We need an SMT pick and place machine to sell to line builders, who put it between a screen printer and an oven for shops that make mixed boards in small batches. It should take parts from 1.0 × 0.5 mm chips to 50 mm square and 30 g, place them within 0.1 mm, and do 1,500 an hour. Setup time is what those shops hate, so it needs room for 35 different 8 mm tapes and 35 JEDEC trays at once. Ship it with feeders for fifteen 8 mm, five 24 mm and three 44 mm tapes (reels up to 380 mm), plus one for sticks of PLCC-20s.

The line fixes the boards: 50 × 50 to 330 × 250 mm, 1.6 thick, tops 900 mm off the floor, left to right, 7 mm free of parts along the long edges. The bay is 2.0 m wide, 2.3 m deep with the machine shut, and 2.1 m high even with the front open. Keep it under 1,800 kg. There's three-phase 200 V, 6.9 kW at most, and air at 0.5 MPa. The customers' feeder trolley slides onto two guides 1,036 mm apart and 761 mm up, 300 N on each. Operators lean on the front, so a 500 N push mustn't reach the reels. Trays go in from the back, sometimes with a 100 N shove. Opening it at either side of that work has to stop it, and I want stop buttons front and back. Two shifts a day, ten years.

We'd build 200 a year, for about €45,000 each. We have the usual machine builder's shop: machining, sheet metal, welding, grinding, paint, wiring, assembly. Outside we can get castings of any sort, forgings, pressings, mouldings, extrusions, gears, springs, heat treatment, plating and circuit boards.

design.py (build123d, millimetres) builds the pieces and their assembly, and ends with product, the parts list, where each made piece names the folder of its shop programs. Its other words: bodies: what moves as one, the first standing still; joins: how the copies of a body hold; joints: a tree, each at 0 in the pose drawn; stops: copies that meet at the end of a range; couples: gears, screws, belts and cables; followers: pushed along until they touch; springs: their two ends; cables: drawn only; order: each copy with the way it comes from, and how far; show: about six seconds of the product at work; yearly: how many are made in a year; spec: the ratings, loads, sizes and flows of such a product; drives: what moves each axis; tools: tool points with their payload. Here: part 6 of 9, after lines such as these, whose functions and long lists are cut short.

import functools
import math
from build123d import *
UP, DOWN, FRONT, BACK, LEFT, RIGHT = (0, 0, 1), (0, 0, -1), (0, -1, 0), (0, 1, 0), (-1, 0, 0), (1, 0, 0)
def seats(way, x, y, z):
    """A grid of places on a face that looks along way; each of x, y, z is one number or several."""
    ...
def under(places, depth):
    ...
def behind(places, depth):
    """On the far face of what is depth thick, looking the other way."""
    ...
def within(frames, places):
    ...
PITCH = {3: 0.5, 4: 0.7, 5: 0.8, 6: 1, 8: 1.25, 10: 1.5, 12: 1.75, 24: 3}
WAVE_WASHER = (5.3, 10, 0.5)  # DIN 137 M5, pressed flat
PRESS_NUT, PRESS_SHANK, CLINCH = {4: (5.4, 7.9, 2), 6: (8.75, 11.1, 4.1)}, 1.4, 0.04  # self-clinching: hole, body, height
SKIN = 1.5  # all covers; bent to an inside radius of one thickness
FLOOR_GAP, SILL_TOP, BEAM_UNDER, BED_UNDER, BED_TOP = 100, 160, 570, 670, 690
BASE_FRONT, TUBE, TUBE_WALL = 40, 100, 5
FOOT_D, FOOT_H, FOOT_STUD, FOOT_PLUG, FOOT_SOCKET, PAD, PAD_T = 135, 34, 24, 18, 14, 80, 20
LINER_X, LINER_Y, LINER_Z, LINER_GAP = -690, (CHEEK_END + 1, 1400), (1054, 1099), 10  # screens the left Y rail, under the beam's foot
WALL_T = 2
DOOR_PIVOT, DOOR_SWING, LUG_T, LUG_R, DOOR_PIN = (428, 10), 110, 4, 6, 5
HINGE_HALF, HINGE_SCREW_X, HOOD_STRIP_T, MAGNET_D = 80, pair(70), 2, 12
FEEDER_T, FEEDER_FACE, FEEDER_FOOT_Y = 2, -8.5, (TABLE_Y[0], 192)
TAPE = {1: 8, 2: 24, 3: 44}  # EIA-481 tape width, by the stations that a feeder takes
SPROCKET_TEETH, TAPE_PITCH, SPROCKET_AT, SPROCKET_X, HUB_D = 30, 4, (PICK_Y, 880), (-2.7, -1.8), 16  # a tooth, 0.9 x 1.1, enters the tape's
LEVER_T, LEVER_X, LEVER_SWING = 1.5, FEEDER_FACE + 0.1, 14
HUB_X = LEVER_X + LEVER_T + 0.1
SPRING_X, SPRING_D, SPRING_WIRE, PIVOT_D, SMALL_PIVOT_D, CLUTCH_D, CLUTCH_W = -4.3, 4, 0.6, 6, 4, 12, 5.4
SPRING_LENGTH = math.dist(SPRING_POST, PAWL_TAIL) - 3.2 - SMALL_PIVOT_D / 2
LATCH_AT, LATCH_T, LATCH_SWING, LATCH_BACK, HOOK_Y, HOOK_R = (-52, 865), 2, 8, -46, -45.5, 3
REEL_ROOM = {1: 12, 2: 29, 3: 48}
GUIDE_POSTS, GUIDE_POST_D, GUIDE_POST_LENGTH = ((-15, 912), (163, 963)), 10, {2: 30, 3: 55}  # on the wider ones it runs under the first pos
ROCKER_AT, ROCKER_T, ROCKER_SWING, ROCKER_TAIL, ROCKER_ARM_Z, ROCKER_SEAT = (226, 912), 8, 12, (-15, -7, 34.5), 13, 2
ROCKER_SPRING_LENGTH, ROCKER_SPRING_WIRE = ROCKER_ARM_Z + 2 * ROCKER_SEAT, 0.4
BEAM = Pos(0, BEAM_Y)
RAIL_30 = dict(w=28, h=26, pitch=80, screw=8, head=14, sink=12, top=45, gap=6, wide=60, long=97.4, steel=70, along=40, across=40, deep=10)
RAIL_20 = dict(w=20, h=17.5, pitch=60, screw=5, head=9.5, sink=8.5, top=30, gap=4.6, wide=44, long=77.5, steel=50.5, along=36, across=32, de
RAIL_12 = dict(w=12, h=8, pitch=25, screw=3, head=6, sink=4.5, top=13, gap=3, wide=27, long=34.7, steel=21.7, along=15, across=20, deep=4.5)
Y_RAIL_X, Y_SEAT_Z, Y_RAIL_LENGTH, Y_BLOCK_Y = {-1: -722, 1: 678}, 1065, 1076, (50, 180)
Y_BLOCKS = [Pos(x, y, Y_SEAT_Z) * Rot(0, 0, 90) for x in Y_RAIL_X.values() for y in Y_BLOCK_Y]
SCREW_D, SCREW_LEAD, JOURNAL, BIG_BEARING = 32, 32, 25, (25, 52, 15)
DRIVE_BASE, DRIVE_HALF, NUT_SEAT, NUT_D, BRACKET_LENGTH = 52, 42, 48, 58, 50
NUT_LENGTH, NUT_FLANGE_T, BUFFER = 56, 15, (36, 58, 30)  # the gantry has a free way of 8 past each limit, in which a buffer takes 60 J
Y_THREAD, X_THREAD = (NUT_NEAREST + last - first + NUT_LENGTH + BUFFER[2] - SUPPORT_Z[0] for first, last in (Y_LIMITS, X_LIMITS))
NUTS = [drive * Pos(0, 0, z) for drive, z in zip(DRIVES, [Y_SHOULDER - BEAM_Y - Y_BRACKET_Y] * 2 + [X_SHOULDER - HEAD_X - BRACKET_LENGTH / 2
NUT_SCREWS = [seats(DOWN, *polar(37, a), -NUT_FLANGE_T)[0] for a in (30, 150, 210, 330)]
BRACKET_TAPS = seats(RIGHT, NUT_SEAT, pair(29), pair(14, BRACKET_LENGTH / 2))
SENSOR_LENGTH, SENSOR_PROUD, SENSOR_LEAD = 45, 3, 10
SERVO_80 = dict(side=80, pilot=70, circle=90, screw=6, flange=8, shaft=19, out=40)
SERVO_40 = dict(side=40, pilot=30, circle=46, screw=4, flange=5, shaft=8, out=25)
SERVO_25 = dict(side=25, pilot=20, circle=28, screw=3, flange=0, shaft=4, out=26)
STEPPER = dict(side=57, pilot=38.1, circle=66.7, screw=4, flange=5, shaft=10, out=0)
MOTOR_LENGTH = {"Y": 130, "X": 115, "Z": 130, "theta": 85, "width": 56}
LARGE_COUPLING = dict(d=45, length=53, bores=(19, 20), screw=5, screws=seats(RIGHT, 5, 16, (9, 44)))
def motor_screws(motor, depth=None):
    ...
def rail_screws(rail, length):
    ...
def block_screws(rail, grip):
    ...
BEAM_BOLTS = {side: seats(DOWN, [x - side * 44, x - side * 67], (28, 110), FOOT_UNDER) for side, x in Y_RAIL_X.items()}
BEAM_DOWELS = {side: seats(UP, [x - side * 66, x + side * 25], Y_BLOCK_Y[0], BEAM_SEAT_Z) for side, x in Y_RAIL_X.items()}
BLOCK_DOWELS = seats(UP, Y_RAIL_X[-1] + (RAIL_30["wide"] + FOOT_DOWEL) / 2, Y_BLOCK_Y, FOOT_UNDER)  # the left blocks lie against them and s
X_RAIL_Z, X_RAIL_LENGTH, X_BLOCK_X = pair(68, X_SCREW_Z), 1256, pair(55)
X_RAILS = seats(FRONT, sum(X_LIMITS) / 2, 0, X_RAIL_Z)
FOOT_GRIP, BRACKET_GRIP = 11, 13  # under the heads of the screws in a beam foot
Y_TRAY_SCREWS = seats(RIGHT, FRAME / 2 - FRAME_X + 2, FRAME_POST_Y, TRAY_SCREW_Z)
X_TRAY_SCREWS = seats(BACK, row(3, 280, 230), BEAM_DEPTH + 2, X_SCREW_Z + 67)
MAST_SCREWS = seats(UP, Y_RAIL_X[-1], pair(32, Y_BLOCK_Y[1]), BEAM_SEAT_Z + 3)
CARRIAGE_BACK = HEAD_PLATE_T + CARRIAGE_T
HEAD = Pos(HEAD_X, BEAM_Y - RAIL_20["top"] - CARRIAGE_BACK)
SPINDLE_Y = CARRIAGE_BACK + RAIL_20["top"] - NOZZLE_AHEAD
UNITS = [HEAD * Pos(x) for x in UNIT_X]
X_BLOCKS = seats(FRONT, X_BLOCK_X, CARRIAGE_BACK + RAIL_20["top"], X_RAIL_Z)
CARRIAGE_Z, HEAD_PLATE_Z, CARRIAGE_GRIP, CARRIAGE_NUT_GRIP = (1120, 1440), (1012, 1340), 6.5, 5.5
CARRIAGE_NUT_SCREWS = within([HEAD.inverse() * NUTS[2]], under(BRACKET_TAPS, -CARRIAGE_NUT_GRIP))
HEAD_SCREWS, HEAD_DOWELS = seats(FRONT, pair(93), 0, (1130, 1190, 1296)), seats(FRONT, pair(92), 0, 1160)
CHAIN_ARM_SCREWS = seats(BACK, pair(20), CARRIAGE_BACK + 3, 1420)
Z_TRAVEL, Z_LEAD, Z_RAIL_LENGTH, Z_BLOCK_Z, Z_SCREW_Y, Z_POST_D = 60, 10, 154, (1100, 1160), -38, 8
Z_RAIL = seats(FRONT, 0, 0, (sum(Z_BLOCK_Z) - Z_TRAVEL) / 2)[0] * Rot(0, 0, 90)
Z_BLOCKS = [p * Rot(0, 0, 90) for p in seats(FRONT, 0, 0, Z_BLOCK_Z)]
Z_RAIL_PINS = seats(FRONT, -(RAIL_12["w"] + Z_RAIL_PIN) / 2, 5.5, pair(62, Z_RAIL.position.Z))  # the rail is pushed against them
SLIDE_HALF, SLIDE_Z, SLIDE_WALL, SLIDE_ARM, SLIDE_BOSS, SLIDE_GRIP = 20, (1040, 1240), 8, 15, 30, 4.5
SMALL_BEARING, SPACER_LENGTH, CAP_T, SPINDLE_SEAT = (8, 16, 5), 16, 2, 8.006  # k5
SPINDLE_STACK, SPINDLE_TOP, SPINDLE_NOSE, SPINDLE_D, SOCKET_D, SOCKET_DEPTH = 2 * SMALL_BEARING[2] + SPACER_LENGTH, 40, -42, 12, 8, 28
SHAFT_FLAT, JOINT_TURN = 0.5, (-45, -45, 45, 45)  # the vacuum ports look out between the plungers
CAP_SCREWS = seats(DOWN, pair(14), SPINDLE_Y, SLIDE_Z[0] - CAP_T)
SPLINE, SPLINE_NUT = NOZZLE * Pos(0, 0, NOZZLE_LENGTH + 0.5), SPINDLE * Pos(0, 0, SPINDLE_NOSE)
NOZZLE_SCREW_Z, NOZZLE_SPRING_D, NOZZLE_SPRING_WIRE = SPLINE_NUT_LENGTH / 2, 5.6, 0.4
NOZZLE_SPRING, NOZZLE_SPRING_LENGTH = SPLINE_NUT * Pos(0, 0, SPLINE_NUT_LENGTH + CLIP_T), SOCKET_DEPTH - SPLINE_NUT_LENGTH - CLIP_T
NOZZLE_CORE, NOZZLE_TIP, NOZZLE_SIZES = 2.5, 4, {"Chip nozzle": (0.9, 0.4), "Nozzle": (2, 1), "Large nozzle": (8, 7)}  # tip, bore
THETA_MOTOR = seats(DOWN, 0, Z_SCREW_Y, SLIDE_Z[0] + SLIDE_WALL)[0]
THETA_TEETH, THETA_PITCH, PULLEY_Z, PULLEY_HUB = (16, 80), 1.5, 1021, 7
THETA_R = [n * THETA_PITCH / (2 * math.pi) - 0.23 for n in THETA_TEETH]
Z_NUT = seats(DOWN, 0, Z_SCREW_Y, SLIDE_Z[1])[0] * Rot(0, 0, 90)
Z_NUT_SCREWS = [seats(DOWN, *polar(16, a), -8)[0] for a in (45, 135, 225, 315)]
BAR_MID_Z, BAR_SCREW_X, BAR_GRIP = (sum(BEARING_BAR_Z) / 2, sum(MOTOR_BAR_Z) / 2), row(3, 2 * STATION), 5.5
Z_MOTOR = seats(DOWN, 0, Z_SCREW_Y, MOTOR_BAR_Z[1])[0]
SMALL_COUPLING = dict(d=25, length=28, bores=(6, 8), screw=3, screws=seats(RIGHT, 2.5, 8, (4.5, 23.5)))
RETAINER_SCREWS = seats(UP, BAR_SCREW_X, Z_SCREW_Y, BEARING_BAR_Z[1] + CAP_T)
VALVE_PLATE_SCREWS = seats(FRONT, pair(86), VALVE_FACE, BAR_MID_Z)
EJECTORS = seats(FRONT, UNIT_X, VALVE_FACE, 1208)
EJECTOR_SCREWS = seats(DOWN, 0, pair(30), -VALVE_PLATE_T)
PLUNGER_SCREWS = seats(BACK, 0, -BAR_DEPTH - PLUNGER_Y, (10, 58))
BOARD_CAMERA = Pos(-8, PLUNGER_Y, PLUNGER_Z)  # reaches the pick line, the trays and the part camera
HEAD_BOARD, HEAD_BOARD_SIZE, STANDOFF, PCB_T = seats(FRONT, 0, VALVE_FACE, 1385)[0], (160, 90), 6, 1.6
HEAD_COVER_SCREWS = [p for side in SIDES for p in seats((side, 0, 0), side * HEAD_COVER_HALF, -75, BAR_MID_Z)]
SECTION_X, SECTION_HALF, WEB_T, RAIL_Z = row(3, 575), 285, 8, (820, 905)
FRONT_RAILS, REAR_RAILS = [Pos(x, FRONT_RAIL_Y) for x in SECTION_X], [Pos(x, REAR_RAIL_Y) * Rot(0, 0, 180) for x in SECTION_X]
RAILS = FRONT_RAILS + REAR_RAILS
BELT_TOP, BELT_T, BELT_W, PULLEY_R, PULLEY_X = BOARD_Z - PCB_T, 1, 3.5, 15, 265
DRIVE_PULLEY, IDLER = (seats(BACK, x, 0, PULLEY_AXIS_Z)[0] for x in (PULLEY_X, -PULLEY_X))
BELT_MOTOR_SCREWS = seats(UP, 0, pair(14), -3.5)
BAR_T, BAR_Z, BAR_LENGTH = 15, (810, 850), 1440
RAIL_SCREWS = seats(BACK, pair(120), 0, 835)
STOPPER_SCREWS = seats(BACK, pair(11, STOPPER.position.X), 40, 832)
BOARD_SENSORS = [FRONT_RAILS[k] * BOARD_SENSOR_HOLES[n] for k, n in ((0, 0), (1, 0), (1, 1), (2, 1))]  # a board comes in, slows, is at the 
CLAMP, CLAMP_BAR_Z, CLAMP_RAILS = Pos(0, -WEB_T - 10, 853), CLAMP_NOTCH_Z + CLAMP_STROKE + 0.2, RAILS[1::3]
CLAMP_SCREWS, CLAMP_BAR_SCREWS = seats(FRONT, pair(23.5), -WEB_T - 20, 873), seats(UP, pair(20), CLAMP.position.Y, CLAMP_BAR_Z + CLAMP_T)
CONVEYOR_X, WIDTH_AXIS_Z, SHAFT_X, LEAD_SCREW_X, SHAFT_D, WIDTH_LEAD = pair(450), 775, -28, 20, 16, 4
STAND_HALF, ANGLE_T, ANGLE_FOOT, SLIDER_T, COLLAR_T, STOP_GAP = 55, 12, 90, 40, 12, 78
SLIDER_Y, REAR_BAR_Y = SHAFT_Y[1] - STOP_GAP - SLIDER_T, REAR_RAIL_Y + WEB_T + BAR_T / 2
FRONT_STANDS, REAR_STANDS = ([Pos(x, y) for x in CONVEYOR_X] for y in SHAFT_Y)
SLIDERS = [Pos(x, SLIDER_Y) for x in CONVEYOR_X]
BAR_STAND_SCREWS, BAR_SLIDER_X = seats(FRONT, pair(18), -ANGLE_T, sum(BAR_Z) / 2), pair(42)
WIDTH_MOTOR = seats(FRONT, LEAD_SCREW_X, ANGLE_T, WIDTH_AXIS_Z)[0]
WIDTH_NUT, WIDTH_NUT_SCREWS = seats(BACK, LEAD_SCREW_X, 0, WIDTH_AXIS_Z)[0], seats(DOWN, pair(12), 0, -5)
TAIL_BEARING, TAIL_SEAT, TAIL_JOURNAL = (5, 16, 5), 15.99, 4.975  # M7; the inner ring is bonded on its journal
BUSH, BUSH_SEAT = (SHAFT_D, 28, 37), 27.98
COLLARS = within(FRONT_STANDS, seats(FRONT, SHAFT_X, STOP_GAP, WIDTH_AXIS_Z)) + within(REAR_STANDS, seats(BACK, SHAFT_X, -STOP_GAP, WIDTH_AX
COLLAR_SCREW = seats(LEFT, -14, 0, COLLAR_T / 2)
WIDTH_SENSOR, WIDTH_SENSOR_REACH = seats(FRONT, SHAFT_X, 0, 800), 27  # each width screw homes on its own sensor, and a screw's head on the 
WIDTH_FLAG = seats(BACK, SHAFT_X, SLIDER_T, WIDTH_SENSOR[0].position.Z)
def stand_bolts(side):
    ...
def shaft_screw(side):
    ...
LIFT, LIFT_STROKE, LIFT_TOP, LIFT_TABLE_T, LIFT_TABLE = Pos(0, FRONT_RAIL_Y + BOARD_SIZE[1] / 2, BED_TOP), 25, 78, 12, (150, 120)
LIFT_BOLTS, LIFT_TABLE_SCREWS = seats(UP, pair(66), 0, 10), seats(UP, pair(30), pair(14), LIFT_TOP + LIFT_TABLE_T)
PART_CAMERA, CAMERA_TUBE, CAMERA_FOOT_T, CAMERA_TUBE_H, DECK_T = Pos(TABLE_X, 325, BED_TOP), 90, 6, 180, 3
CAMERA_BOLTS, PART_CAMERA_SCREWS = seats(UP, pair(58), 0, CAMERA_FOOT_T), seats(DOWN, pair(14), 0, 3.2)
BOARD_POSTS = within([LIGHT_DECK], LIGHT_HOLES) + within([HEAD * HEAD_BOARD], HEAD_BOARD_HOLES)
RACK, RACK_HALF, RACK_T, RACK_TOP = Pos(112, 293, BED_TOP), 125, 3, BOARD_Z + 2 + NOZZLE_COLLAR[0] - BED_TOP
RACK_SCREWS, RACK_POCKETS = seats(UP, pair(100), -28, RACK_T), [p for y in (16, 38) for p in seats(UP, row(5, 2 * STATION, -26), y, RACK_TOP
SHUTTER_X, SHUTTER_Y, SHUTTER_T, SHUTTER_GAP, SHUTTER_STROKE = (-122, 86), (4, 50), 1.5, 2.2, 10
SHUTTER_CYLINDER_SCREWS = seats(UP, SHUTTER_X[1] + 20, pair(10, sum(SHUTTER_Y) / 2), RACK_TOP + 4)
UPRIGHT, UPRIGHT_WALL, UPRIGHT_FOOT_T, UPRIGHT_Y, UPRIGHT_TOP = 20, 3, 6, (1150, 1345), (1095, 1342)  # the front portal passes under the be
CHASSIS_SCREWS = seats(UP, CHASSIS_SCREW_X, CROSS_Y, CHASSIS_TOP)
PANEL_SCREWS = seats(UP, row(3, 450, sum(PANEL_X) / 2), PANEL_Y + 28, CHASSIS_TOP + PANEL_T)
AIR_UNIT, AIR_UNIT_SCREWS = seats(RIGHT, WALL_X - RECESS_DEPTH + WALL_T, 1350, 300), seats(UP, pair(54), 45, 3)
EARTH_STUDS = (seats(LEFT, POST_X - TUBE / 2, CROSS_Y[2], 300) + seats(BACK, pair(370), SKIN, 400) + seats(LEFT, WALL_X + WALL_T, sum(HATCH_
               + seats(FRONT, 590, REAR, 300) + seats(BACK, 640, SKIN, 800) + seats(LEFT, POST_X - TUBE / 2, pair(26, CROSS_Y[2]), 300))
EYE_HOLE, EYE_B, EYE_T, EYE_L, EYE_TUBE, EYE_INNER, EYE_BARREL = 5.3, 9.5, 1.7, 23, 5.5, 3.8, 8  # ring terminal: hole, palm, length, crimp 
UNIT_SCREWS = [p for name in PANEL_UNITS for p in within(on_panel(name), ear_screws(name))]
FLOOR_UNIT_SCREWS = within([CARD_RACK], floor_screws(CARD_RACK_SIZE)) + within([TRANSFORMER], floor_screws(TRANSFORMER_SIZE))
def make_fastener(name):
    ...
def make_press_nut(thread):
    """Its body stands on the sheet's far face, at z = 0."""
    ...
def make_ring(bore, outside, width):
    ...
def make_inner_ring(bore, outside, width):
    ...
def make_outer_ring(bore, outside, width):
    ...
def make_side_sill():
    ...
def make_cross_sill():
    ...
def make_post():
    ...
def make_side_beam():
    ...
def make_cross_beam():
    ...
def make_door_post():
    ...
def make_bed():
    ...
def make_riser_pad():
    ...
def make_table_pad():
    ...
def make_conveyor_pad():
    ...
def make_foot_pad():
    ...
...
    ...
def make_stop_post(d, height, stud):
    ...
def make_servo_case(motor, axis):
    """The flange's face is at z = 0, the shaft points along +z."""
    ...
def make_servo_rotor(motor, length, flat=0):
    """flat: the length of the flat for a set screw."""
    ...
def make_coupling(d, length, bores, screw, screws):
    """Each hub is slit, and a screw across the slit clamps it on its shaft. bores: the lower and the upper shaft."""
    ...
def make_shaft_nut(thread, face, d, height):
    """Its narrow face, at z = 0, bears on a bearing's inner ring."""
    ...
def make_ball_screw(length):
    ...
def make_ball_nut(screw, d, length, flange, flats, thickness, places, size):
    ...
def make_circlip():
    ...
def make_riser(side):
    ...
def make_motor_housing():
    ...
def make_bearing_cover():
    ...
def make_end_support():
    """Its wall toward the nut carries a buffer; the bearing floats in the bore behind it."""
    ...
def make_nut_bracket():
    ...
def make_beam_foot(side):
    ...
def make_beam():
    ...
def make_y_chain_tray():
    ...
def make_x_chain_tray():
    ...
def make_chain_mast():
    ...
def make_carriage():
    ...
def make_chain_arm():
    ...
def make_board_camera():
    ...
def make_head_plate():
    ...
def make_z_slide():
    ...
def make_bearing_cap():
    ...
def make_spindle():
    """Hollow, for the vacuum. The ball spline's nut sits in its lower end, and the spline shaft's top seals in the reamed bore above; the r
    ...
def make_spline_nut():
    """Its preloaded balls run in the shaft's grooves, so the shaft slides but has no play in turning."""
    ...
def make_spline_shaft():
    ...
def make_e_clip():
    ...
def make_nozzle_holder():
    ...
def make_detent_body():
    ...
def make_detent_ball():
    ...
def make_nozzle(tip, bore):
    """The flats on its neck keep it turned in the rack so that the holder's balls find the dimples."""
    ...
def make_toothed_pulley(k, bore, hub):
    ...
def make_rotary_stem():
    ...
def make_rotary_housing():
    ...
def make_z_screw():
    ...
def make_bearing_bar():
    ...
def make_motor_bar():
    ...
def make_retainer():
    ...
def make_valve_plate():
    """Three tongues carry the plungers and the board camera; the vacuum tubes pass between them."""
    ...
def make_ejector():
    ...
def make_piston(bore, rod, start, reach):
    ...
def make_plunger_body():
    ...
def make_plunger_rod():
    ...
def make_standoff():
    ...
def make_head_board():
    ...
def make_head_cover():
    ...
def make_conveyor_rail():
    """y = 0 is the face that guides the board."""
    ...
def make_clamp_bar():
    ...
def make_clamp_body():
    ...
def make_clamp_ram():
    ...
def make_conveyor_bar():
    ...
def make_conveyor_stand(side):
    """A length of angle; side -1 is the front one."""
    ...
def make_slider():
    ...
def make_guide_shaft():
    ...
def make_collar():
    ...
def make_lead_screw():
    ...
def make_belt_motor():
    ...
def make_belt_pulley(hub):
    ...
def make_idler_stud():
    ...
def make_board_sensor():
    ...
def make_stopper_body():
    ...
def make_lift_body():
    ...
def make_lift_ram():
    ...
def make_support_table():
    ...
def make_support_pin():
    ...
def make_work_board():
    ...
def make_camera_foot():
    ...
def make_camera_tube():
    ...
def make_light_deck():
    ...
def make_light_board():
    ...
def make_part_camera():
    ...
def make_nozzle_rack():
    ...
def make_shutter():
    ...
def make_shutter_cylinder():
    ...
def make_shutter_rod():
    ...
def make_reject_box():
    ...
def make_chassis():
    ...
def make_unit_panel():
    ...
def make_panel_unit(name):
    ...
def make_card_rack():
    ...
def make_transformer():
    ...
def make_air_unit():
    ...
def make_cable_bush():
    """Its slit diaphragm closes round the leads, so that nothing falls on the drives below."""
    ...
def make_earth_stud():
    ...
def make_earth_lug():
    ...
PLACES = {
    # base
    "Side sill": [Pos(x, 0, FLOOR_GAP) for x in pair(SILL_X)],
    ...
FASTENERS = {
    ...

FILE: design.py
    "Y block screw": ("ISO4762 M8x20", within(within([BEAM], Y_BLOCKS), block_screws(RAIL_30, FOOT_GRIP))),
    "Y bracket screw": ("ISO4762 M6x25", within(NUTS[:2], under(BRACKET_TAPS, -BRACKET_GRIP))),
    "Beam bolt": ("ISO4762 M8x35", within([BEAM], BEAM_BOLTS[-1] + BEAM_BOLTS[1])),
    "Foot dowel": ("ISO2338 8x20", within([BEAM], under(BEAM_DOWELS[-1] + BEAM_DOWELS[1], 10) + under(BLOCK_DOWELS, 8))),
    "X rail screw": ("ISO4762 M5x20", within(within([BEAM], X_RAILS), rail_screws(RAIL_20, X_RAIL_LENGTH))),
    "Y tray screw": ("ISO7380 M5x10", Y_TRAY_SCREWS),
    "Chain bracket screw": ("ISO7380 M5x12", within([BEAM], X_TRAY_SCREWS + MAST_SCREWS)),
    "X block screw": ("ISO4762 M5x12", within(within([HEAD], X_BLOCKS), block_screws(RAIL_20, CARRIAGE_GRIP))),
    "X bracket screw": ("ISO4762 M6x16", within([HEAD], CARRIAGE_NUT_SCREWS)),
    "Chain arm screw": ("ISO7380 M5x12", within([HEAD], CHAIN_ARM_SCREWS)),
    "Board camera screw": ("ISO7380 M4x8", within([HEAD * BOARD_CAMERA], PLUNGER_SCREWS)),
    "Head dowel": ("ISO2338 6x20", within([HEAD], under(HEAD_DOWELS, CARRIAGE_BACK - 1))),
    "Head screw": ("ISO4762 M5x20", within([HEAD], HEAD_SCREWS)),
    "Z rail pin": ("ISO2338 3x8", within(UNITS, Z_RAIL_PINS)),
    "Z rail screw": ("ISO4762 M3x10", within(within(UNITS, [Z_RAIL]), rail_screws(RAIL_12, Z_RAIL_LENGTH))),
    "Z block screw": ("ISO4762 M3x8", within(within(UNITS, Z_BLOCKS), block_screws(RAIL_12, SLIDE_GRIP))),
    "Bearing cap screw": ("ISO7380 M3x8", within(UNITS, CAP_SCREWS)),
    "Nozzle screw": ("ISO4026 M3x3", within(within(UNITS, [SPLINE_NUT]), seats(RIGHT, SOCKET_D / 2 - SHAFT_FLAT + 3, 0, NOZZLE_SCREW_Z))),
    "Theta motor screw": ("ISO7380 M3x12", within(within(UNITS, [THETA_MOTOR]), motor_screws(SERVO_25, SLIDE_WALL))),
    "Motor pulley screw": ("ISO4026 M3x4", within(UNITS, seats(RIGHT, SERVO_25["shaft"] / 2 - SHAFT_FLAT + 4, Z_SCREW_Y, PULLEY_Z + PULLEY_HUB / 2))),
    "Spindle pulley screw": ("ISO4026 M3x4", within(UNITS, seats(RIGHT, SPINDLE_D / 2 - SHAFT_FLAT + 4, SPINDLE_Y, PULLEY_Z + PULLEY_HUB / 2))),
    "Z nut screw": ("ISO4762 M4x16", within(within(UNITS, [Z_NUT]), Z_NUT_SCREWS)),
    "Bar screw": ("ISO4762 M4x16", within([HEAD], [p for z in BAR_MID_Z for p in seats(BACK, BAR_SCREW_X, BAR_GRIP, z)])),
    "Retainer screw": ("ISO7380 M3x8", within([HEAD], RETAINER_SCREWS)),
    "Z coupling screw": ("ISO4762 M3x8", within(PLACES["Z coupling"], SMALL_COUPLING["screws"])),
    "Z motor screw": ("ISO4762 M4x12", within(within(UNITS, [Z_MOTOR]), motor_screws(SERVO_40))),
    "Valve plate screw": ("ISO7380 M4x12", within([HEAD], VALVE_PLATE_SCREWS)),
    "Ejector screw": ("ISO7380 M3x10", within(within([HEAD], EJECTORS), EJECTOR_SCREWS)),
    "Plunger screw": ("ISO7380 M4x8", within(PLACES["Plunger cylinder"], PLUNGER_SCREWS)),
    "Board screw": ("ISO7380 M3x6", under(BOARD_POSTS, -STANDOFF - PCB_T)),
    "Head cover screw": ("ISO7380 M4x10", within([HEAD], HEAD_COVER_SCREWS)),
    "Stand bolt": ("ISO4762 M8x40", within(FRONT_STANDS, stand_bolts(-1)) + within(REAR_STANDS, stand_bolts(1))),
    "Guide shaft screw": ("ISO4762 M6x25", within(FRONT_STANDS, shaft_screw(-1)) + within(REAR_STANDS, shaft_screw(1))),
    "Stop collar screw": ("ISO4026 M6x6", within(COLLARS, COLLAR_SCREW)),
    "Lead nut screw": ("ISO4762 M3x12", within(within(SLIDERS, [WIDTH_NUT]), WIDTH_NUT_SCREWS)),
    "Width flag": ("ISO4762 M5x55", within(SLIDERS, under(WIDTH_FLAG, WIDTH_SENSOR_REACH + 6 - STOP_GAP))),
    "Width flag nut": ("ISO4032 M5", within(SLIDERS, WIDTH_FLAG)),
    "Width motor screw": ("ISO4762 M4x16", within(within(REAR_STANDS, [WIDTH_MOTOR]), motor_screws(STEPPER))),
    "Front bar screw": ("ISO4762 M6x25", within(FRONT_STANDS, BAR_STAND_SCREWS)),
    "Rear bar screw": ("ISO4762 M5x50", seats(UP, [x + dx for x in CONVEYOR_X for dx in BAR_SLIDER_X], REAR_BAR_Y, BAR_Z[1])),
    "Conveyor rail screw": ("ISO7380 M5x20", within(RAILS, RAIL_SCREWS)),
    "Belt motor screw": ("ISO4762 M3x10", within(within(RAILS, [DRIVE_PULLEY]), BELT_MOTOR_SCREWS)),
    "Drive pulley screw": ("ISO4026 M3x4", within(within(RAILS, [DRIVE_PULLEY]), seats(RIGHT, 7 - SHAFT_FLAT, 0, 9.5))),
    "Idler nut": ("ISO4032 M5", within(RAILS, behind([IDLER], WEB_T))),
    "Board sensor screw": ("ISO4762 M4x25", under(BOARD_SENSORS, -20)),
    "Stopper screw": ("ISO4762 M4x45", within([FRONT_RAILS[1]], STOPPER_SCREWS)),
    "Clamp cylinder screw": ("ISO4762 M4x25", within(CLAMP_RAILS, CLAMP_SCREWS)),
    "Clamp bar screw": ("ISO7380 M4x10", within(CLAMP_RAILS, CLAMP_BAR_SCREWS)),
    "Lift bolt": ("ISO4762 M6x25", within([LIFT], LIFT_BOLTS)),
    "Support table screw": ("ISO7380 M5x20", within([LIFT], LIFT_TABLE_SCREWS)),
    "Part camera screw": ("ISO4762 M3x8", within([PART_CAMERA], PART_CAMERA_SCREWS)),
    "Camera bolt": ("ISO4762 M6x20", within([PART_CAMERA], CAMERA_BOLTS)),
    "Nozzle rack screw": ("ISO7380 M5x12", within([RACK], RACK_SCREWS)),
    "Shutter screw": ("ISO7380 M3x6", behind(PLACES["Shutter rod"], 4 + SHUTTER_T) + within([RACK], SHUTTER_CYLINDER_SCREWS)),
    "Chassis screw": ("ISO4762 M5x10", CHASSIS_SCREWS),
    "Floor screw": ("ISO4762 M6x12", PANEL_SCREWS + FLOOR_UNIT_SCREWS),
    "Unit screw": ("ISO7380 M4x8", UNIT_SCREWS),
    "Air unit screw": ("ISO7380 M4x8", within(AIR_UNIT, AIR_UNIT_SCREWS)),
    "Earth nut": ("ISO4032 M5", under(EARTH_STUDS, -1 - EYE_T - WAVE_WASHER[2])),
}
PLACES.update({name: places for name, (_, places) in FASTENERS.items()})

# A standard part that serves in several places is one item of the parts list
KINDS = {"ISO4762": "Cap screw", "ISO7380": "Button screw", "ISO4026": "Set screw", "ISO4032": "Nut", "ISO4035": "Thin nut", "ISO2338": "Dowel"}
COMMON = {"Sensor nut M5": ["Z sensor nut", "Theta sensor nut"], "Sensor nut M8": ["Home sensor nut", "Sensor nut"], "Clinch nut": ["Hatch nut", "Air unit nut"], "Panel nut": ["Main switch nut", "Stop button nut"]}
STOCK = {}
for use, (size, _) in FASTENERS.items():
    uses = [other for other in FASTENERS if FASTENERS[other][0] == size and "Earth nut" not in (use, other)]
    item = use
    if len(uses) > 1:
        standard, measure = size.split()
        item = f"{KINDS[standard]} {measure}"
        COMMON[item] = uses
    STOCK[item] = size
COPIES = {name: [f"{name}-{k + 1}" for k in range(len(places))] for name, places in PLACES.items()}
for item, uses in COMMON.items():
    PLACES[item] = []
    for use in uses:
        COPIES[use] = [f"{item}-{len(PLACES[item]) + k + 1}" for k in range(len(PLACES[use]))]
        PLACES[item] += PLACES[use]


def copies(piece, name):
    return [place * piece for place in PLACES[name]]


def fasteners(name):
    return copies(make_fastener(STOCK[name]), name)


if __name__ == "__main__":
    assembly = Compound(children=[
        *copies(make_side_sill(), "Side sill"),  # Side sill
        *copies(make_cross_sill(), "Cross sill"),  # Cross sill
        *copies(make_post(), "Post"),  # Post
        *copies(make_side_beam(), "Side beam"),  # Side beam
        *copies(make_cross_beam(), "Cross beam"),  # Cross beam
        *copies(make_door_post(), "Door post"),  # Door post
        *copies(make_bed(), "Bed"),  # Bed
        *copies(make_riser_pad(), "Riser pad"),  # Riser pad
        *copies(make_table_pad(), "Table pad"),  # Table pad
        *copies(make_conveyor_pad(), "Conveyor pad"),  # Conveyor pad
        *copies(make_foot_pad(), "Foot pad"),  # Foot pad
        *copies(make_foot(), "Foot"),  # Foot
        *copies(make_foot_stud(), "Foot stud"),  # Foot stud
        *fasteners("Foot nut"),  # Foot nut
        *copies(make_frame_foot(), "Frame foot"),  # Frame foot
        *copies(make_frame_post(), "Frame post"),  # Frame post
        *copies(make_frame_rail(), "Frame rail"),  # Frame rail
        *copies(make_frame_tie(), "Frame tie"),  # Frame tie
        *copies(make_front_panel(-1), "Left front panel"),  # Left front panel
        *copies(make_front_panel(1), "Right front panel"),  # Right front panel
        *copies(make_column_face(-1), "Left column face"),  # Left column face
        *copies(make_column_face(1), "Right column face"),  # Right column face
        *copies(make_cheek(-1), "Left cheek"),  # Left cheek
        *copies(make_cheek(1), "Right cheek"),  # Right cheek
        *copies(make_liner(), "Liner"),  # Liner
        *copies(make_ring(5.3, 10, LINER_GAP), "Liner spacer"),  # Liner spacer
        *copies(make_monitor_tray(), "Monitor tray"),  # Monitor tray
        *copies(make_door(-1), "Left door"),  # Left door
        *copies(make_door(1), "Right door"),  # Right door
        *copies(make_door_lug(70), "Lower door lug"),  # Lower door lug
        *copies(make_door_lug(BASE_FRONT - DOOR_PIVOT[1]), "Upper door lug"),  # Upper door lug
        *fasteners("Door pin"),  # Door pin
        *copies(make_door_keeper(), "Door keeper"),  # Door keeper
        *copies(make_lock_barrel(), "Lock barrel"),  # Lock barrel
        *copies(make_lock_plug(), "Lock plug"),  # Lock plug
        *copies(make_lock_cam(), "Lock cam"),  # Lock cam
        *copies(make_panel_nut(19, 22), "Lock nut"),  # Lock nut

        *copies(make_side_cover(-1), "Left side cover"),  # Left side cover
        *copies(make_side_cover(1), "Right side cover"),  # Right side cover
        *copies(make_side_wall(-1), "Left side wall"),  # Left side wall
        *copies(make_side_wall(1), "Right side wall"),  # Right side wall
        *copies(make_air_recess(), "Air recess"),  # Air recess
        *copies(make_hatch(), "Hatch"),  # Hatch
        *copies(make_press_nut(4), "Clinch nut"),  # Clinch nut
        *copies(make_main_switch(), "Main switch"),  # Main switch
        *copies(make_panel_nut(22, 27), "Panel nut"),  # Panel nut
        *copies(make_roof(), "Roof"),  # Roof
        *copies(make_grommet(SKIN), "Grommet"),  # Grommet
        *copies(make_roof_box(), "Roof box"),  # Roof box
        *copies(make_rear_cover(), "Rear cover"),  # Rear cover
        *copies(make_rear_window(), "Rear window"),  # Rear window
        *copies(make_rear_blind(), "Rear blind"),  # Rear blind
        *copies(make_flap_hinge_base(), "Flap hinge base"),  # Flap hinge base
        *copies(make_flap_hinge_leaf(), "Flap hinge leaf"),  # Flap hinge leaf
        *copies(make_barrel_sensor(12, 30), "Blind switch"),  # Blind switch
        *copies(make_barrel_sensor(MAGNET_D, 4), "Blind magnet"),  # Blind magnet
        *copies(make_rear_panel(), "Rear panel"),  # Rear panel
        *copies(make_mains_inlet(), "Mains inlet"),  # Mains inlet
        *copies(make_panel_nut(32, 38), "Inlet nut"),  # Inlet nut
        *copies(make_fan(), "Fan"),  # Fan
        *copies(make_hood(), "Hood"),  # Hood
        *copies(make_hood_strip(), "Hood strip"),  # Hood strip
        *copies(make_hinge_base(), "Hinge base"),  # Hinge base
        *copies(make_hinge_leaf(), "Hinge leaf"),  # Hinge leaf
        *copies(make_barrel_sensor(12, 30), "Hood switch"),  # Hood switch
        *copies(make_panel_nut(12, 17), "Hood switch nut"),  # Hood switch nut
        *copies(make_barrel_sensor(MAGNET_D, 4), "Hood magnet"),  # Hood magnet
        *copies(make_console_face(), "Console face"),  # Console face
        *copies(make_console_cheek(), "Console cheek"),  # Console cheek
        *copies(make_console_strap(), "Console strap"),  # Console strap
        *copies(make_display(), "Display"),  # Display
        *copies(make_display_glass(), "Display glass"),  # Display glass
        *copies(make_button_plate(), "Button plate"),  # Button plate
        *copies(make_push_button(24), "Red button"),  # Red button
        *copies(make_push_button(18), "White button"),  # White button
        *copies(make_push_button(24), "Green button"),  # Green button
        *copies(make_push_button(20), "Column button"),  # Column button
        *copies(make_panel_nut(16, 19), "Button nut"),  # Button nut
        *copies(make_keyboard(), "Keyboard"),  # Keyboard
        *copies(make_disk_drive(), "Disk drive"),  # Disk drive
        *copies(make_stop_body(), "Stop button body"),  # Stop button body
        *copies(make_stop_head(), "Stop button head"),  # Stop button head
        *copies(make_monitor(), "Monitor"),  # Monitor
        *copies(make_monitor_screen(), "Monitor screen"),  # Monitor screen
        *copies(make_tower(), "Signal tower"),  # Signal tower
        *copies(make_tower_lamp(), "Green lamp"),  # Green lamp
        *copies(make_tower_lamp(), "Amber lamp"),  # Amber lamp
        *copies(make_tower_lamp(), "Red lamp"),  # Red lamp
        *copies(make_feeder_table(), "Feeder table"),  # Feeder table
        *copies(make_table_stand(), "Front table stand"),  # Front table stand
        *fasteners("Table bolt"),  # Table bolt
        *copies(make_end_fitting(), "End fitting"),  # End fitting
        *copies(make_arm_rail(), "Arm rail"),  # Arm rail
        *copies(make_arm_plate(), "Arm plate"),  # Arm plate
        *copies(make_arm_roller(), "Arm roller"),  # Arm roller
        *fasteners("Arm pin"),  # Arm pin
        *copies(make_guard_rail(), "Guard rail"),  # Guard rail
        *copies(make_guard_strut(), "Guard strut"),  # Guard strut
        *copies(make_strut_tab(), "Strut tab"),  # Strut tab
        *fasteners("Guard bolt"),  # Guard bolt
        *copies(make_waste_chute(), "Waste chute"),  # Waste chute
        *copies(make_feeder_frame("Narrow"), "Narrow feeder frame"),  # Narrow feeder frame
        *copies(make_feeder_frame("Bow"), "Bow feeder frame"),  # Bow feeder frame
        *copies(make_feeder_frame("Medium"), "Medium feeder frame"),  # Medium feeder frame
        *copies(make_feeder_frame("Low medium"), "Low medium feeder frame"),  # Low medium feeder frame
        *copies(make_feeder_frame("Wide"), "Wide feeder frame"),  # Wide feeder frame
        *copies(make_feeder_frame("Low wide"), "Low wide feeder frame"),  # Low wide feeder frame
        *copies(make_grip_cheek(), "Grip cheek"),  # Grip cheek
        *copies(make_guide_post(2), "Medium guide post"),  # Medium guide post
        *copies(make_guide_post(3), "Wide guide post"),  # Wide guide post
        *copies(make_clamp_lever(), "Clamp lever"),  # Clamp lever
        *copies(make_shoulder_screw(3, SMALL_PIVOT_D, LATCH_T + 0.2, 7), "Clamp pivot"),  # Clamp pivot
        *copies(make_clamp_knob(), "Red knob"),  # Red knob
        *copies(make_clamp_knob(), "Blue knob"),  # Blue knob
        *copies(make_clamp_knob(), "Grey knob"),  # Grey knob
        *copies(make_lock_rod(), "Lock rod"),  # Lock rod
        *copies(make_lock_knob(), "Lock knob"),  # Lock knob
        *copies(make_diamond_pin(), "Diamond pin"),  # Diamond pin
        *fasteners("Tape cover screw"),  # Tape cover screw
        *copies(make_tape_nose(1), "Narrow tape nose"),  # Narrow tape nose
        *copies(make_tape_nose(2), "Medium tape nose"),  # Medium tape nose
        *copies(make_tape_nose(3), "Wide tape nose"),  # Wide tape nose
        *copies(make_tape_cover(1), "Narrow tape cover"),  # Narrow tape cover
        *copies(make_tape_cover(2), "Medium tape cover"),  # Medium tape cover
        *copies(make_tape_cover(3), "Wide tape cover"),  # Wide tape cover
        *copies(make_stop_pin(), "Stop pin"),  # Stop pin
        *copies(make_feeder_pin(), "Feeder pin"),  # Feeder pin
        *copies(make_sprocket(), "Sprocket"),  # Sprocket
        *copies(make_ring(PIVOT_D + 0.04, CLUTCH_D, CLUTCH_W), "Sprocket clutch"),  # Sprocket clutch
        *copies(make_tape_wheel(1), "Narrow tape wheel"),  # Narrow tape wheel
        *copies(make_tape_wheel(2), "Medium tape wheel"),  # Medium tape wheel
        *copies(make_tape_wheel(3), "Wide tape wheel"),  # Wide tape wheel
        *copies(make_feed_lever(), "Feed lever"),  # Feed lever
        *copies(make_striker(), "Striker"),  # Striker
        *copies(make_pawl(), "Pawl"),  # Pawl
        *copies(make_shoulder_screw(3, SMALL_PIVOT_D, SPROCKET_X[1] - HUB_X + 0.2, 7, LEVER_T), "Pawl pivot"),  # Pawl pivot
        *copies(make_shoulder_screw(3, SMALL_PIVOT_D, 7, 7), "Spring post"),  # Spring post
        *copies(make_ring(SPRING_D - 2 * SPRING_WIRE, SPRING_D, SPRING_LENGTH), "Feed spring"),  # Feed spring
        *copies(make_film_spool(1), "Narrow spool"),  # Narrow spool
        *copies(make_film_spool(2), "Medium spool"),  # Medium spool
        *copies(make_film_spool(3), "Wide spool"),  # Wide spool
        *copies(make_spool_lid(), "Spool lid"),  # Spool lid
        *copies(make_shoulder_screw(4, PIVOT_D, TAPE[1] - 4 - FEEDER_FACE, 10), "Narrow axle"),  # Narrow axle
        *copies(make_shoulder_screw(4, PIVOT_D, TAPE[2] - 4 - FEEDER_FACE, 10), "Medium axle"),  # Medium axle
        *copies(make_shoulder_screw(4, PIVOT_D, TAPE[3] - 4 - FEEDER_FACE, 10), "Wide axle"),  # Wide axle
        *fasteners("Axle nut"),  # Axle nut
        *copies(make_film_belt(1), "Long film belt"),  # Long film belt
        *copies(make_film_belt(2), "Short film belt"),  # Short film belt
        *copies(make_reel_stud(), "Reel stud"),  # Reel stud
        *copies(make_reel_pin(1), "Narrow reel pin"),  # Narrow reel pin
        *copies(make_reel_pin(2), "Medium reel pin"),  # Medium reel pin
        *copies(make_reel_pin(3), "Wide reel pin"),  # Wide reel pin
        *copies(make_reel(178, REEL_ROOM[1]), "Small white reel"),  # Small white reel
        *copies(make_reel(178, REEL_ROOM[1]), "Small blue reel"),  # Small blue reel
        *copies(make_reel(178, REEL_ROOM[1]), "Small black reel"),  # Small black reel
        *copies(make_reel(330, REEL_ROOM[2]), "Black reel"),  # Black reel
        *copies(make_reel(380, REEL_ROOM[2], 0), "Card reel"),  # Card reel
        *copies(make_reel(330, REEL_ROOM[2], 0), "Blue reel"),  # Blue reel
        *copies(make_reel(254, REEL_ROOM[2]), "Medium white reel"),  # Medium white reel
        *copies(make_reel(330, REEL_ROOM[3]), "Wide white reel"),  # Wide white reel
        *copies(make_tape_coil(254, REEL_ROOM[2]), "Medium tape coil"),  # Medium tape coil
        *copies(make_tape_coil(330, REEL_ROOM[3]), "Wide tape coil"),  # Wide tape coil
        *copies(make_stick_stand(), "Stick stand"),  # Stick stand
        *copies(make_stick_chute(), "Stick chute"),  # Stick chute
        *copies(make_stick_nose(), "Stick nose"),  # Stick nose
        *copies(make_lane_cover(), "Lane cover"),  # Lane cover
        *copies(make_end_wall(), "End wall"),  # End wall
        *copies(make_escapement(), "Escapement"),  # Escapement
        *copies(make_shoulder_screw(3, SMALL_PIVOT_D, ROCKER_T + 0.3, 7), "Escapement pivot"),  # Escapement pivot
        *copies(make_ring(SPRING_D - 2 * ROCKER_SPRING_WIRE, SPRING_D, ROCKER_SPRING_LENGTH), "Escapement spring"),  # Escapement spring
        *copies(make_stick_clip(), "Stick clip"),  # Stick clip
        *copies(make_thumb_screw(), "Clip screw"),  # Clip screw
        *copies(make_stick(), "Stick"),  # Stick
        *fasteners("Lane screw"),  # Lane screw
        *copies(make_upright_foot(), "Upright foot"),  # Upright foot
        *copies(make_upright(BED_TOP + UPRIGHT_FOOT_T, UPRIGHT_TOP[0]), "Outer upright"),  # Outer upright
        *copies(make_upright(BED_TOP, UPRIGHT_TOP[0]), "Inner upright"),  # Inner upright
        *copies(make_upright(BED_TOP + UPRIGHT_FOOT_T, UPRIGHT_TOP[1], True), "Tall upright"),  # Tall upright
        *copies(make_lintel(), "Lintel"),  # Lintel
        *copies(make_portal_tie(), "Portal tie"),  # Portal tie
        *copies(make_fence(), "Fence"),  # Fence
        *copies(make_shield(), "Shield"),  # Shield
        *copies(make_panel_unit("Small amplifier"), "Tray amplifier"),  # Tray amplifier
        *copies(make_pallet_track(), "Pallet track"),  # Pallet track
        *copies(make_track_strip(), "Track strip"),  # Track strip
        *copies(make_bridge(), "Bridge"),  # Bridge
        *copies(make_rodless_cylinder(), "Puller cylinder"),  # Puller cylinder
        *copies(make_rodless_runner(), "Puller runner"),  # Puller runner
        *copies(make_puller(), "Puller"),  # Puller
        *copies(make_puller_jaw(), "Puller jaw"),  # Puller jaw
        *copies(make_pillar_foot(), "Pillar foot"),  # Pillar foot
        *copies(make_pillar(), "Pillar"),  # Pillar
        *copies(make_hoist(), "Tray lift"),  # Tray lift
        *copies(make_hoist_saddle(), "Tray saddle"),  # Tray saddle
        *copies(make_yoke(), "Yoke"),  # Yoke
        *copies(make_comb(), "Comb"),  # Comb
        *copies(make_comb_tie(), "Comb tie"),  # Comb tie
        *copies(make_pallet(), "Pallet"),  # Pallet
        *copies(make_gate_rod(), "Gate rod"),  # Gate rod
        *copies(make_matrix_tray(), "Matrix tray"),  # Matrix tray
        *copies(make_riser(-1), "Left riser"),  # Left riser
        *copies(make_riser(1), "Right riser"),  # Right riser
        *fasteners("Riser bolt"),  # Riser bolt
        *fasteners("Riser dowel"),  # Riser dowel
        *copies(make_rail(RAIL_30, Y_RAIL_LENGTH), "Y rail"),  # Y rail
        *copies(make_rail_block(RAIL_30), "Y block"),  # Y block
        *copies(make_ball_screw(Y_THREAD), "Y screw"),  # Y screw
        *copies(make_ball_nut(SCREW_D, NUT_D, NUT_LENGTH, 92, 68, NUT_FLANGE_T, NUT_SCREWS, 8), "Y nut"),  # Y nut
        *copies(make_ball_screw(X_THREAD), "X screw"),  # X screw
        *copies(make_ball_nut(SCREW_D, NUT_D, NUT_LENGTH, 92, 68, NUT_FLANGE_T, NUT_SCREWS, 8), "X nut"),  # X nut
        *copies(make_nut_bracket(), "Nut bracket"),  # Nut bracket
        *copies(make_motor_housing(), "Motor housing"),  # Motor housing
        *copies(make_inner_ring(*BIG_BEARING), "Thrust bearing inner"),  # Thrust bearing inner
        *copies(make_outer_ring(*BIG_BEARING), "Thrust bearing outer"),  # Thrust bearing outer
        *copies(make_bearing_cover(), "Bearing cover"),  # Bearing cover
        *copies(make_shaft_nut(JOURNAL, 33, 38, 12), "Screw lock nut"),  # Screw lock nut
        *copies(make_end_support(), "End support"),  # End support
        *fasteners("End support bolt"),  # End support bolt
        *copies(make_inner_ring(*BIG_BEARING), "End bearing inner"),  # End bearing inner
        *copies(make_outer_ring(*BIG_BEARING), "End bearing outer"),  # End bearing outer
        *copies(make_circlip(), "Circlip"),  # Circlip
        *copies(make_ring(*BUFFER), "Buffer"),  # Buffer
        *copies(make_barrel_sensor(8, SENSOR_LENGTH), "Home sensor"),  # Home sensor
        *copies(make_panel_nut(8, 13, 3), "Sensor nut M8"),  # Sensor nut M8
        *copies(make_barrel_sensor(8, SENSOR_LENGTH), "Limit sensor"),  # Limit sensor
        *copies(make_coupling(**LARGE_COUPLING), "Coupling"),  # Coupling
        *copies(make_servo_case(SERVO_80, "Y"), "Y motor"),  # Y motor
        *copies(make_servo_rotor(SERVO_80, MOTOR_LENGTH["Y"]), "Y rotor"),  # Y rotor
        *copies(make_servo_case(SERVO_80, "X"), "X motor"),  # X motor
        *copies(make_servo_rotor(SERVO_80, MOTOR_LENGTH["X"]), "X rotor"),  # X rotor
        *copies(make_beam_foot(-1), "Left beam foot"),  # Left beam foot
        *copies(make_beam_foot(1), "Right beam foot"),  # Right beam foot
        *copies(make_beam(), "Beam"),  # Beam
        *fasteners("Beam bolt"),  # Beam bolt
        *fasteners("Foot dowel"),  # Foot dowel
        *copies(make_rail(RAIL_20, X_RAIL_LENGTH), "X rail"),  # X rail
        *copies(make_rail_block(RAIL_20), "X block"),  # X block
        *copies(make_y_chain_tray(), "Y chain tray"),  # Y chain tray
        *copies(make_x_chain_tray(), "X chain tray"),  # X chain tray
        *copies(make_chain_mast(), "Chain mast"),  # Chain mast
        *copies(make_carriage(), "Carriage"),  # Carriage
        *fasteners("X bracket screw"),  # X bracket screw
        *copies(make_chain_arm(), "Chain arm"),  # Chain arm
        *copies(make_board_camera(), "Board camera"),  # Board camera
        *copies(make_head_plate(), "Head plate"),  # Head plate
        *fasteners("Z rail pin"),  # Z rail pin
        *copies(make_rail(RAIL_12, Z_RAIL_LENGTH), "Z rail"),  # Z rail
        *copies(make_rail_block(RAIL_12), "Z block"),  # Z block
        *copies(make_stop_post(Z_POST_D, 11, 3), "Z stop post"),  # Z stop post
        *copies(make_z_slide(), "Z slide"),  # Z slide
        *copies(make_spindle(), "Spindle"),  # Spindle
        *copies(make_inner_ring(*SMALL_BEARING), "Spindle bearing inner"),  # Spindle bearing inner
        *copies(make_outer_ring(*SMALL_BEARING), "Spindle bearing outer"),  # Spindle bearing outer
        *copies(make_ring(13, SMALL_BEARING[1] - 0.1, SPACER_LENGTH), "Bearing spacer"),  # Bearing spacer
        *copies(make_bearing_cap(), "Bearing cap"),  # Bearing cap
        *copies(make_shaft_nut(8, 10.4, 12.5, 7), "Spindle nut"),  # Spindle nut
        *copies(make_rotary_stem(), "Rotary joint stem"),  # Rotary joint stem
        *copies(make_rotary_housing(), "Rotary joint housing"),  # Rotary joint housing
        *copies(make_spline_nut(), "Spline nut"),  # Spline nut
        *copies(make_spline_shaft(), "Spline shaft"),  # Spline shaft
        *copies(make_e_clip(), "Spline clip"),  # Spline clip
        *copies(make_nozzle_holder(), "Nozzle holder"),  # Nozzle holder
        *copies(make_detent_body(), "Detent body"),  # Detent body
        *copies(make_detent_ball(), "Detent ball"),  # Detent ball
        *copies(make_nozzle(*NOZZLE_SIZES["Nozzle"]), "Nozzle"),  # Nozzle
        *copies(make_nozzle(*NOZZLE_SIZES["Chip nozzle"]), "Chip nozzle"),  # Chip nozzle
        *copies(make_nozzle(*NOZZLE_SIZES["Large nozzle"]), "Large nozzle"),  # Large nozzle
        *copies(make_ring(NOZZLE_SPRING_D - 2 * NOZZLE_SPRING_WIRE, NOZZLE_SPRING_D, NOZZLE_SPRING_LENGTH), "Nozzle spring"),  # Nozzle spring
        *fasteners("Nozzle screw"),  # Nozzle screw
        *copies(make_servo_case(SERVO_25, "theta"), "Theta motor"),  # Theta motor
        *copies(make_servo_rotor(SERVO_25, MOTOR_LENGTH["theta"], 8), "Theta rotor"),  # Theta rotor
        *fasteners("Theta motor screw"),  # Theta motor screw
        *copies(make_toothed_pulley(0, SERVO_25["shaft"], 11), "Motor pulley"),  # Motor pulley
        *copies(make_toothed_pulley(1, SPINDLE_D, 20), "Spindle pulley"),  # Spindle pulley
        *copies(make_belt((0, Z_SCREW_Y), THETA_R[0], (0, SPINDLE_Y), THETA_R[1], 0.6, 5), "Theta belt"),  # Theta belt
        *copies(make_z_screw(), "Z screw"),  # Z screw
        *copies(make_ball_nut(12, 24, 32, 40, 30, 8, Z_NUT_SCREWS, 4), "Z nut"),  # Z nut
        *copies(make_bearing_bar(), "Bearing bar"),  # Bearing bar
        *copies(make_motor_bar(), "Motor bar"),  # Motor bar
        *copies(make_inner_ring(*SMALL_BEARING), "Z bearing inner"),  # Z bearing inner
        *copies(make_outer_ring(*SMALL_BEARING), "Z bearing outer"),  # Z bearing outer
        *copies(make_retainer(), "Retainer"),  # Retainer
        *copies(make_shaft_nut(8, 10.4, 12.5, 7), "Z lock nut"),  # Z lock nut
        *copies(make_barrel_sensor(5, 42), "Z sensor"),  # Z sensor
        *copies(make_panel_nut(5, 7, 2.5), "Sensor nut M5"),  # Sensor nut M5
        *copies(make_barrel_sensor(5, 42), "Theta sensor"),  # Theta sensor
        *copies(make_coupling(**SMALL_COUPLING), "Z coupling"),  # Z coupling
        *copies(make_servo_case(SERVO_40, "Z"), "Z motor"),  # Z motor
        *copies(make_servo_rotor(SERVO_40, MOTOR_LENGTH["Z"]), "Z rotor"),  # Z rotor
        *fasteners("Z motor screw"),  # Z motor screw
        *copies(make_valve_plate(), "Valve plate"),  # Valve plate
        *copies(make_ejector(), "Ejector"),  # Ejector
        *fasteners("Ejector screw"),  # Ejector screw
        *copies(make_plunger_body(), "Plunger cylinder"),  # Plunger cylinder
        *copies(make_plunger_rod(), "Plunger rod"),  # Plunger rod
        *copies(make_head_board(), "Head board"),  # Head board
        *copies(make_standoff(), "Standoff"),  # Standoff
        *copies(make_head_cover(), "Head cover"),  # Head cover
        *copies(make_conveyor_stand(-1), "Front conveyor stand"),  # Front conveyor stand
        *copies(make_conveyor_stand(1), "Rear conveyor stand"),  # Rear conveyor stand
        *fasteners("Stand bolt"),  # Stand bolt
        *copies(make_guide_shaft(), "Guide shaft"),  # Guide shaft
        *copies(make_collar(), "Stop collar"),  # Stop collar
        *fasteners("Stop collar screw"),  # Stop collar screw
        *copies(make_slider(), "Slider"),  # Slider
        *copies(make_ring(*BUSH), "Ball bush"),  # Ball bush
        *copies(make_servo_case(STEPPER, "width"), "Width motor"),  # Width motor
        *copies(make_lead_screw(), "Lead screw"),  # Lead screw
        *copies(make_ball_nut(10, 16, 15, 32, 22, 5, WIDTH_NUT_SCREWS, 3), "Lead nut"),  # Lead nut
        *fasteners("Lead nut screw"),  # Lead nut screw
        *fasteners("Width flag"),  # Width flag
        *copies(make_inner_ring(*TAIL_BEARING), "Tail bearing inner"),  # Tail bearing inner
        *copies(make_outer_ring(*TAIL_BEARING), "Tail bearing outer"),  # Tail bearing outer
        *copies(make_conveyor_bar(), "Conveyor bar"),  # Conveyor bar
        *copies(make_conveyor_rail(), "Conveyor rail"),  # Conveyor rail
        *copies(make_belt_motor(), "Belt motor"),  # Belt motor
        *copies(make_servo_rotor(dict(shaft=6, out=WEB_T + 13), 40, 8), "Belt motor shaft"),  # Belt motor shaft
        *copies(make_belt_pulley(True), "Drive pulley"),  # Drive pulley
        *copies(make_idler_stud(), "Idler stud"),  # Idler stud
        *copies(make_belt_pulley(False), "Idler"),  # Idler
        *copies(make_belt((-PULLEY_X, 0), PULLEY_R, (PULLEY_X, 0), PULLEY_R, BELT_T, BELT_W), "Conveyor belt"),  # Conveyor belt
        *copies(make_board_sensor(), "Board sensor"),  # Board sensor
        *copies(make_stopper_body(), "Stopper cylinder"),  # Stopper cylinder
        *copies(make_piston(12, 6, 22, 28), "Stopper rod"),  # Stopper rod
        *copies(make_clamp_body(), "Clamp cylinder"),  # Clamp cylinder
        *copies(make_clamp_ram(), "Clamp ram"),  # Clamp ram
        *copies(make_clamp_bar(), "Clamp bar"),  # Clamp bar
        *fasteners("Stopper screw"),  # Stopper screw
        *copies(make_lift_body(), "Lift cylinder"),  # Lift cylinder
        *copies(make_lift_ram(), "Lift ram"),  # Lift ram
        *copies(make_support_table(), "Support table"),  # Support table
        *copies(make_support_pin(), "Support pin"),  # Support pin
        *copies(make_work_board(), "Work board"),  # Work board
        *copies(make_camera_foot(), "Camera foot"),  # Camera foot
        *copies(make_camera_tube(), "Camera tube"),  # Camera tube
        *copies(make_grommet(3), "Camera grommet"),  # Camera grommet
        *copies(make_light_deck(), "Light deck"),  # Light deck
        *copies(make_light_board(), "Light board"),  # Light board
        *copies(make_part_camera(), "Part camera"),  # Part camera
        *copies(make_nozzle_rack(), "Nozzle rack"),  # Nozzle rack
        *copies(make_shutter(), "Shutter"),  # Shutter
        *copies(make_ring(SMALL_PIVOT_D + 0.2, 10, SHUTTER_GAP), "Shutter spacer"),  # Shutter spacer
        *copies(make_shoulder_screw(3, SMALL_PIVOT_D, SHUTTER_GAP + SHUTTER_T + 0.1, 7, RACK_T), "Shutter guide"),  # Shutter guide
        *copies(make_shutter_cylinder(), "Shutter cylinder"),  # Shutter cylinder
        *copies(make_shutter_rod(), "Shutter rod"),  # Shutter rod
        *copies(make_reject_box(), "Reject box"),  # Reject box
        *copies(make_chassis(), "Chassis"),  # Chassis
        *fasteners("Chassis screw"),  # Chassis screw
        *copies(make_unit_panel(), "Unit panel"),  # Unit panel
        *fasteners("Floor screw"),  # Floor screw
        *copies(make_press_nut(6), "Floor nut"),  # Floor nut
        *copies(make_panel_unit("Large amplifier"), "Large amplifier"),  # Large amplifier
        *copies(make_panel_unit("Small amplifier"), "Small amplifier"),  # Small amplifier
        *copies(make_panel_unit("Conveyor driver"), "Conveyor driver"),  # Conveyor driver
        *copies(make_panel_unit("Safety relay"), "Safety relay"),  # Safety relay
        *copies(make_panel_unit("Contactor"), "Contactor"),  # Contactor
        *copies(make_panel_unit("Small contactor"), "Small contactor"),  # Small contactor
        *copies(make_panel_unit("Line filter"), "Line filter"),  # Line filter
        *copies(make_panel_unit("Breaker"), "Breaker"),  # Breaker
        *copies(make_panel_unit("Supply 24 V"), "Supply 24 V"),  # Supply 24 V
        *copies(make_panel_unit("Supply 5 V"), "Supply 5 V"),  # Supply 5 V
        *copies(make_panel_unit("Terminal strip"), "Terminal strip"),  # Terminal strip
        *copies(make_panel_unit("Fuse block"), "Fuse block"),  # Fuse block
        *copies(make_panel_unit("Amplifier fuses"), "Amplifier fuses"),  # Amplifier fuses
        *copies(make_card_rack(), "Card rack"),  # Card rack
        *copies(make_transformer(), "Transformer"),  # Transformer
        *copies(make_air_unit(), "Air unit"),  # Air unit
        *copies(make_grommet(WALL_T), "Air grommet"),  # Air grommet
        *copies(make_cable_bush(), "Cable bush"),  # Cable bush
        *copies(make_earth_stud(), "Earth stud"),  # Earth stud
        *copies(make_earth_lug(), "Earth lug"),  # Earth lug
        *copies(make_ring(*WAVE_WASHER), "Earth washer"),  # Earth washer
        *fasteners("Earth nut"),  # Earth nut
        *fasteners("Button screw M3x6"),  # Button screw M3x6
        *fasteners("Button screw M3x8"),  # Button screw M3x8
        *fasteners("Button screw M4x6"),  # Button screw M4x6
        *fasteners("Button screw M4x8"),  # Button screw M4x8
        *fasteners("Button screw M4x10"),  # Button screw M4x10
        *fasteners("Button screw M4x12"),  # Button screw M4x12
        *fasteners("Button screw M5x10"),  # Button screw M5x10
        *fasteners("Button screw M5x12"),  # Button screw M5x12
        *fasteners("Button screw M5x20"),  # Button screw M5x20
        *fasteners("Cap screw M3x8"),  # Cap screw M3x8
        *fasteners("Cap screw M3x10"),  # Cap screw M3x10
        *fasteners("Cap screw M4x16"),  # Cap screw M4x16
        *fasteners("Cap screw M4x25"),  # Cap screw M4x25
        *fasteners("Cap screw M5x12"),  # Cap screw M5x12
        *fasteners("Cap screw M5x16"),  # Cap screw M5x16
        *fasteners("Cap screw M5x20"),  # Cap screw M5x20
        *fasteners("Cap screw M5x50"),  # Cap screw M5x50
        *fasteners("Cap screw M6x20"),  # Cap screw M6x20
        *fasteners("Cap screw M6x25"),  # Cap screw M6x25
        *fasteners("Cap screw M8x20"),  # Cap screw M8x20
        *fasteners("Cap screw M8x30"),  # Cap screw M8x30
        *fasteners("Dowel 6x20"),  # Dowel 6x20
        *fasteners("Nut M4"),  # Nut M4
        *fasteners("Nut M5"),  # Nut M5
        *fasteners("Set screw M3x4"),  # Set screw M3x4
        *fasteners("Thin nut M3"),  # Thin nut M3
    ])


# ---------------------------------------------------------------- Product

STEEL, STRONG_STEEL, SHEET, ALLOY = "mild steel S235", "structural steel S355", "steel DC01", "aluminium 6061-T6"
WHITE, PALE, GREY, DARK, BLACK, RED = "#f0ece8 paint", "#b4b8c8 paint", "#646c84 paint", "#1c1d2a paint", "#131318 paint", "#cc5548 paint"
BLACKENED, ZINC, ANODISED, TINTED = "blackened steel", "zinc steel", "#22232c anodised aluminium", "#0a0a16 smoked clear"


def made(folder, material, finish, **more):
    return {"folder": folder, "material": material, "finish": finish, **more}


def bought(name, material, finish, grams, **more):
    return {"bought": name, "material": material, "finish": finish, "grams": grams, **more}


def point(place):
    return [round(v, 3) for v in place.position]


def way(place):
    return [round(v, 6) for v in Plane(place).z_dir]


def threads(places, d, depth, male=False, pitch=None):
    return [{"male": male, "d": d, "pitch": pitch or PITCH[d], "from": point(p), "to": point(p * Pos(0, 0, -depth))} for p in places]


def press_nut(thread):
    height = PRESS_NUT[thread][2]
    return bought(f"self-clinching nut M{thread}", "steel", ZINC, thread / 4, threads=threads([Pos(0, 0, height)], thread, height + PRESS_SHANK))


def guide_post(size):
    length = GUIDE_POST_LENGTH[size]
    return bought(f"round spacer post {GUIDE_POST_D} x {length}, ends tapped M4", "stainless steel", "stainless steel", 0.55 * length, threads=threads([Pos(0, 0, length), *seats(DOWN, 0, 0, 0)], 4, 9))


PIECES = {
    "Side sill": made("side_sill", STEEL, GREY),
    "Cross sill": made("cross_sill", STEEL, GREY),
    "Post": made("post", STEEL, GREY),
    "Side beam": made("side_beam", STEEL, DARK),
    "Cross beam": made("cross_beam", STEEL, DARK),
    "Door post": made("door_post", STEEL, DARK),
    "Bed": made("bed", STEEL, DARK),
    "Riser pad": made("riser_pad", STEEL, DARK),
    "Table pad": made("table_pad", STEEL, DARK),
    "Conveyor pad": made("conveyor_pad", STEEL, DARK),
    "Foot pad": made("foot_pad", STEEL, DARK, threads=threads([Pos(0, 0, PAD_T)], FOOT_STUD, PAD_T)),
    "Foot": made("foot", "cast iron", BLACK),
    "Foot stud": made("foot_stud", "steel C45", BLACKENED, threads=threads([Pos(0, 0, 105)], FOOT_STUD, 72, male=True)),
    "Frame foot": made("frame_foot", STEEL, DARK),
    "Frame post": made("frame_post", STEEL, DARK),
    "Frame rail": made("frame_rail", STEEL, DARK),
    "Frame tie": made("frame_tie", STEEL, DARK),
    "Left front panel": made("left_front_panel", SHEET, WHITE),
    "Right front panel": made("right_front_panel", SHEET, WHITE),
    "Left column face": made("left_column_face", SHEET, WHITE),
    "Right column face": made("right_column_face", SHEET, WHITE),
    "Left cheek": made("left_cheek", SHEET, PALE),
    "Right cheek": made("right_cheek", SHEET, DARK),
    "Liner": made("liner", SHEET, PALE),
    "Liner spacer": bought("round spacer 10 x 10, bore 5.3", "aluminium", "aluminium", 1.5),
    "Monitor tray": made("monitor_tray", SHEET, WHITE),
    "Left door": made("left_door", SHEET, WHITE),
    "Right door": made("right_door", SHEET, WHITE),
    "Lower door lug": made("lower_door_lug", STEEL, DARK),
    "Upper door lug": made("upper_door_lug", STEEL, DARK),
    "Door keeper": made("door_keeper", STEEL, DARK),
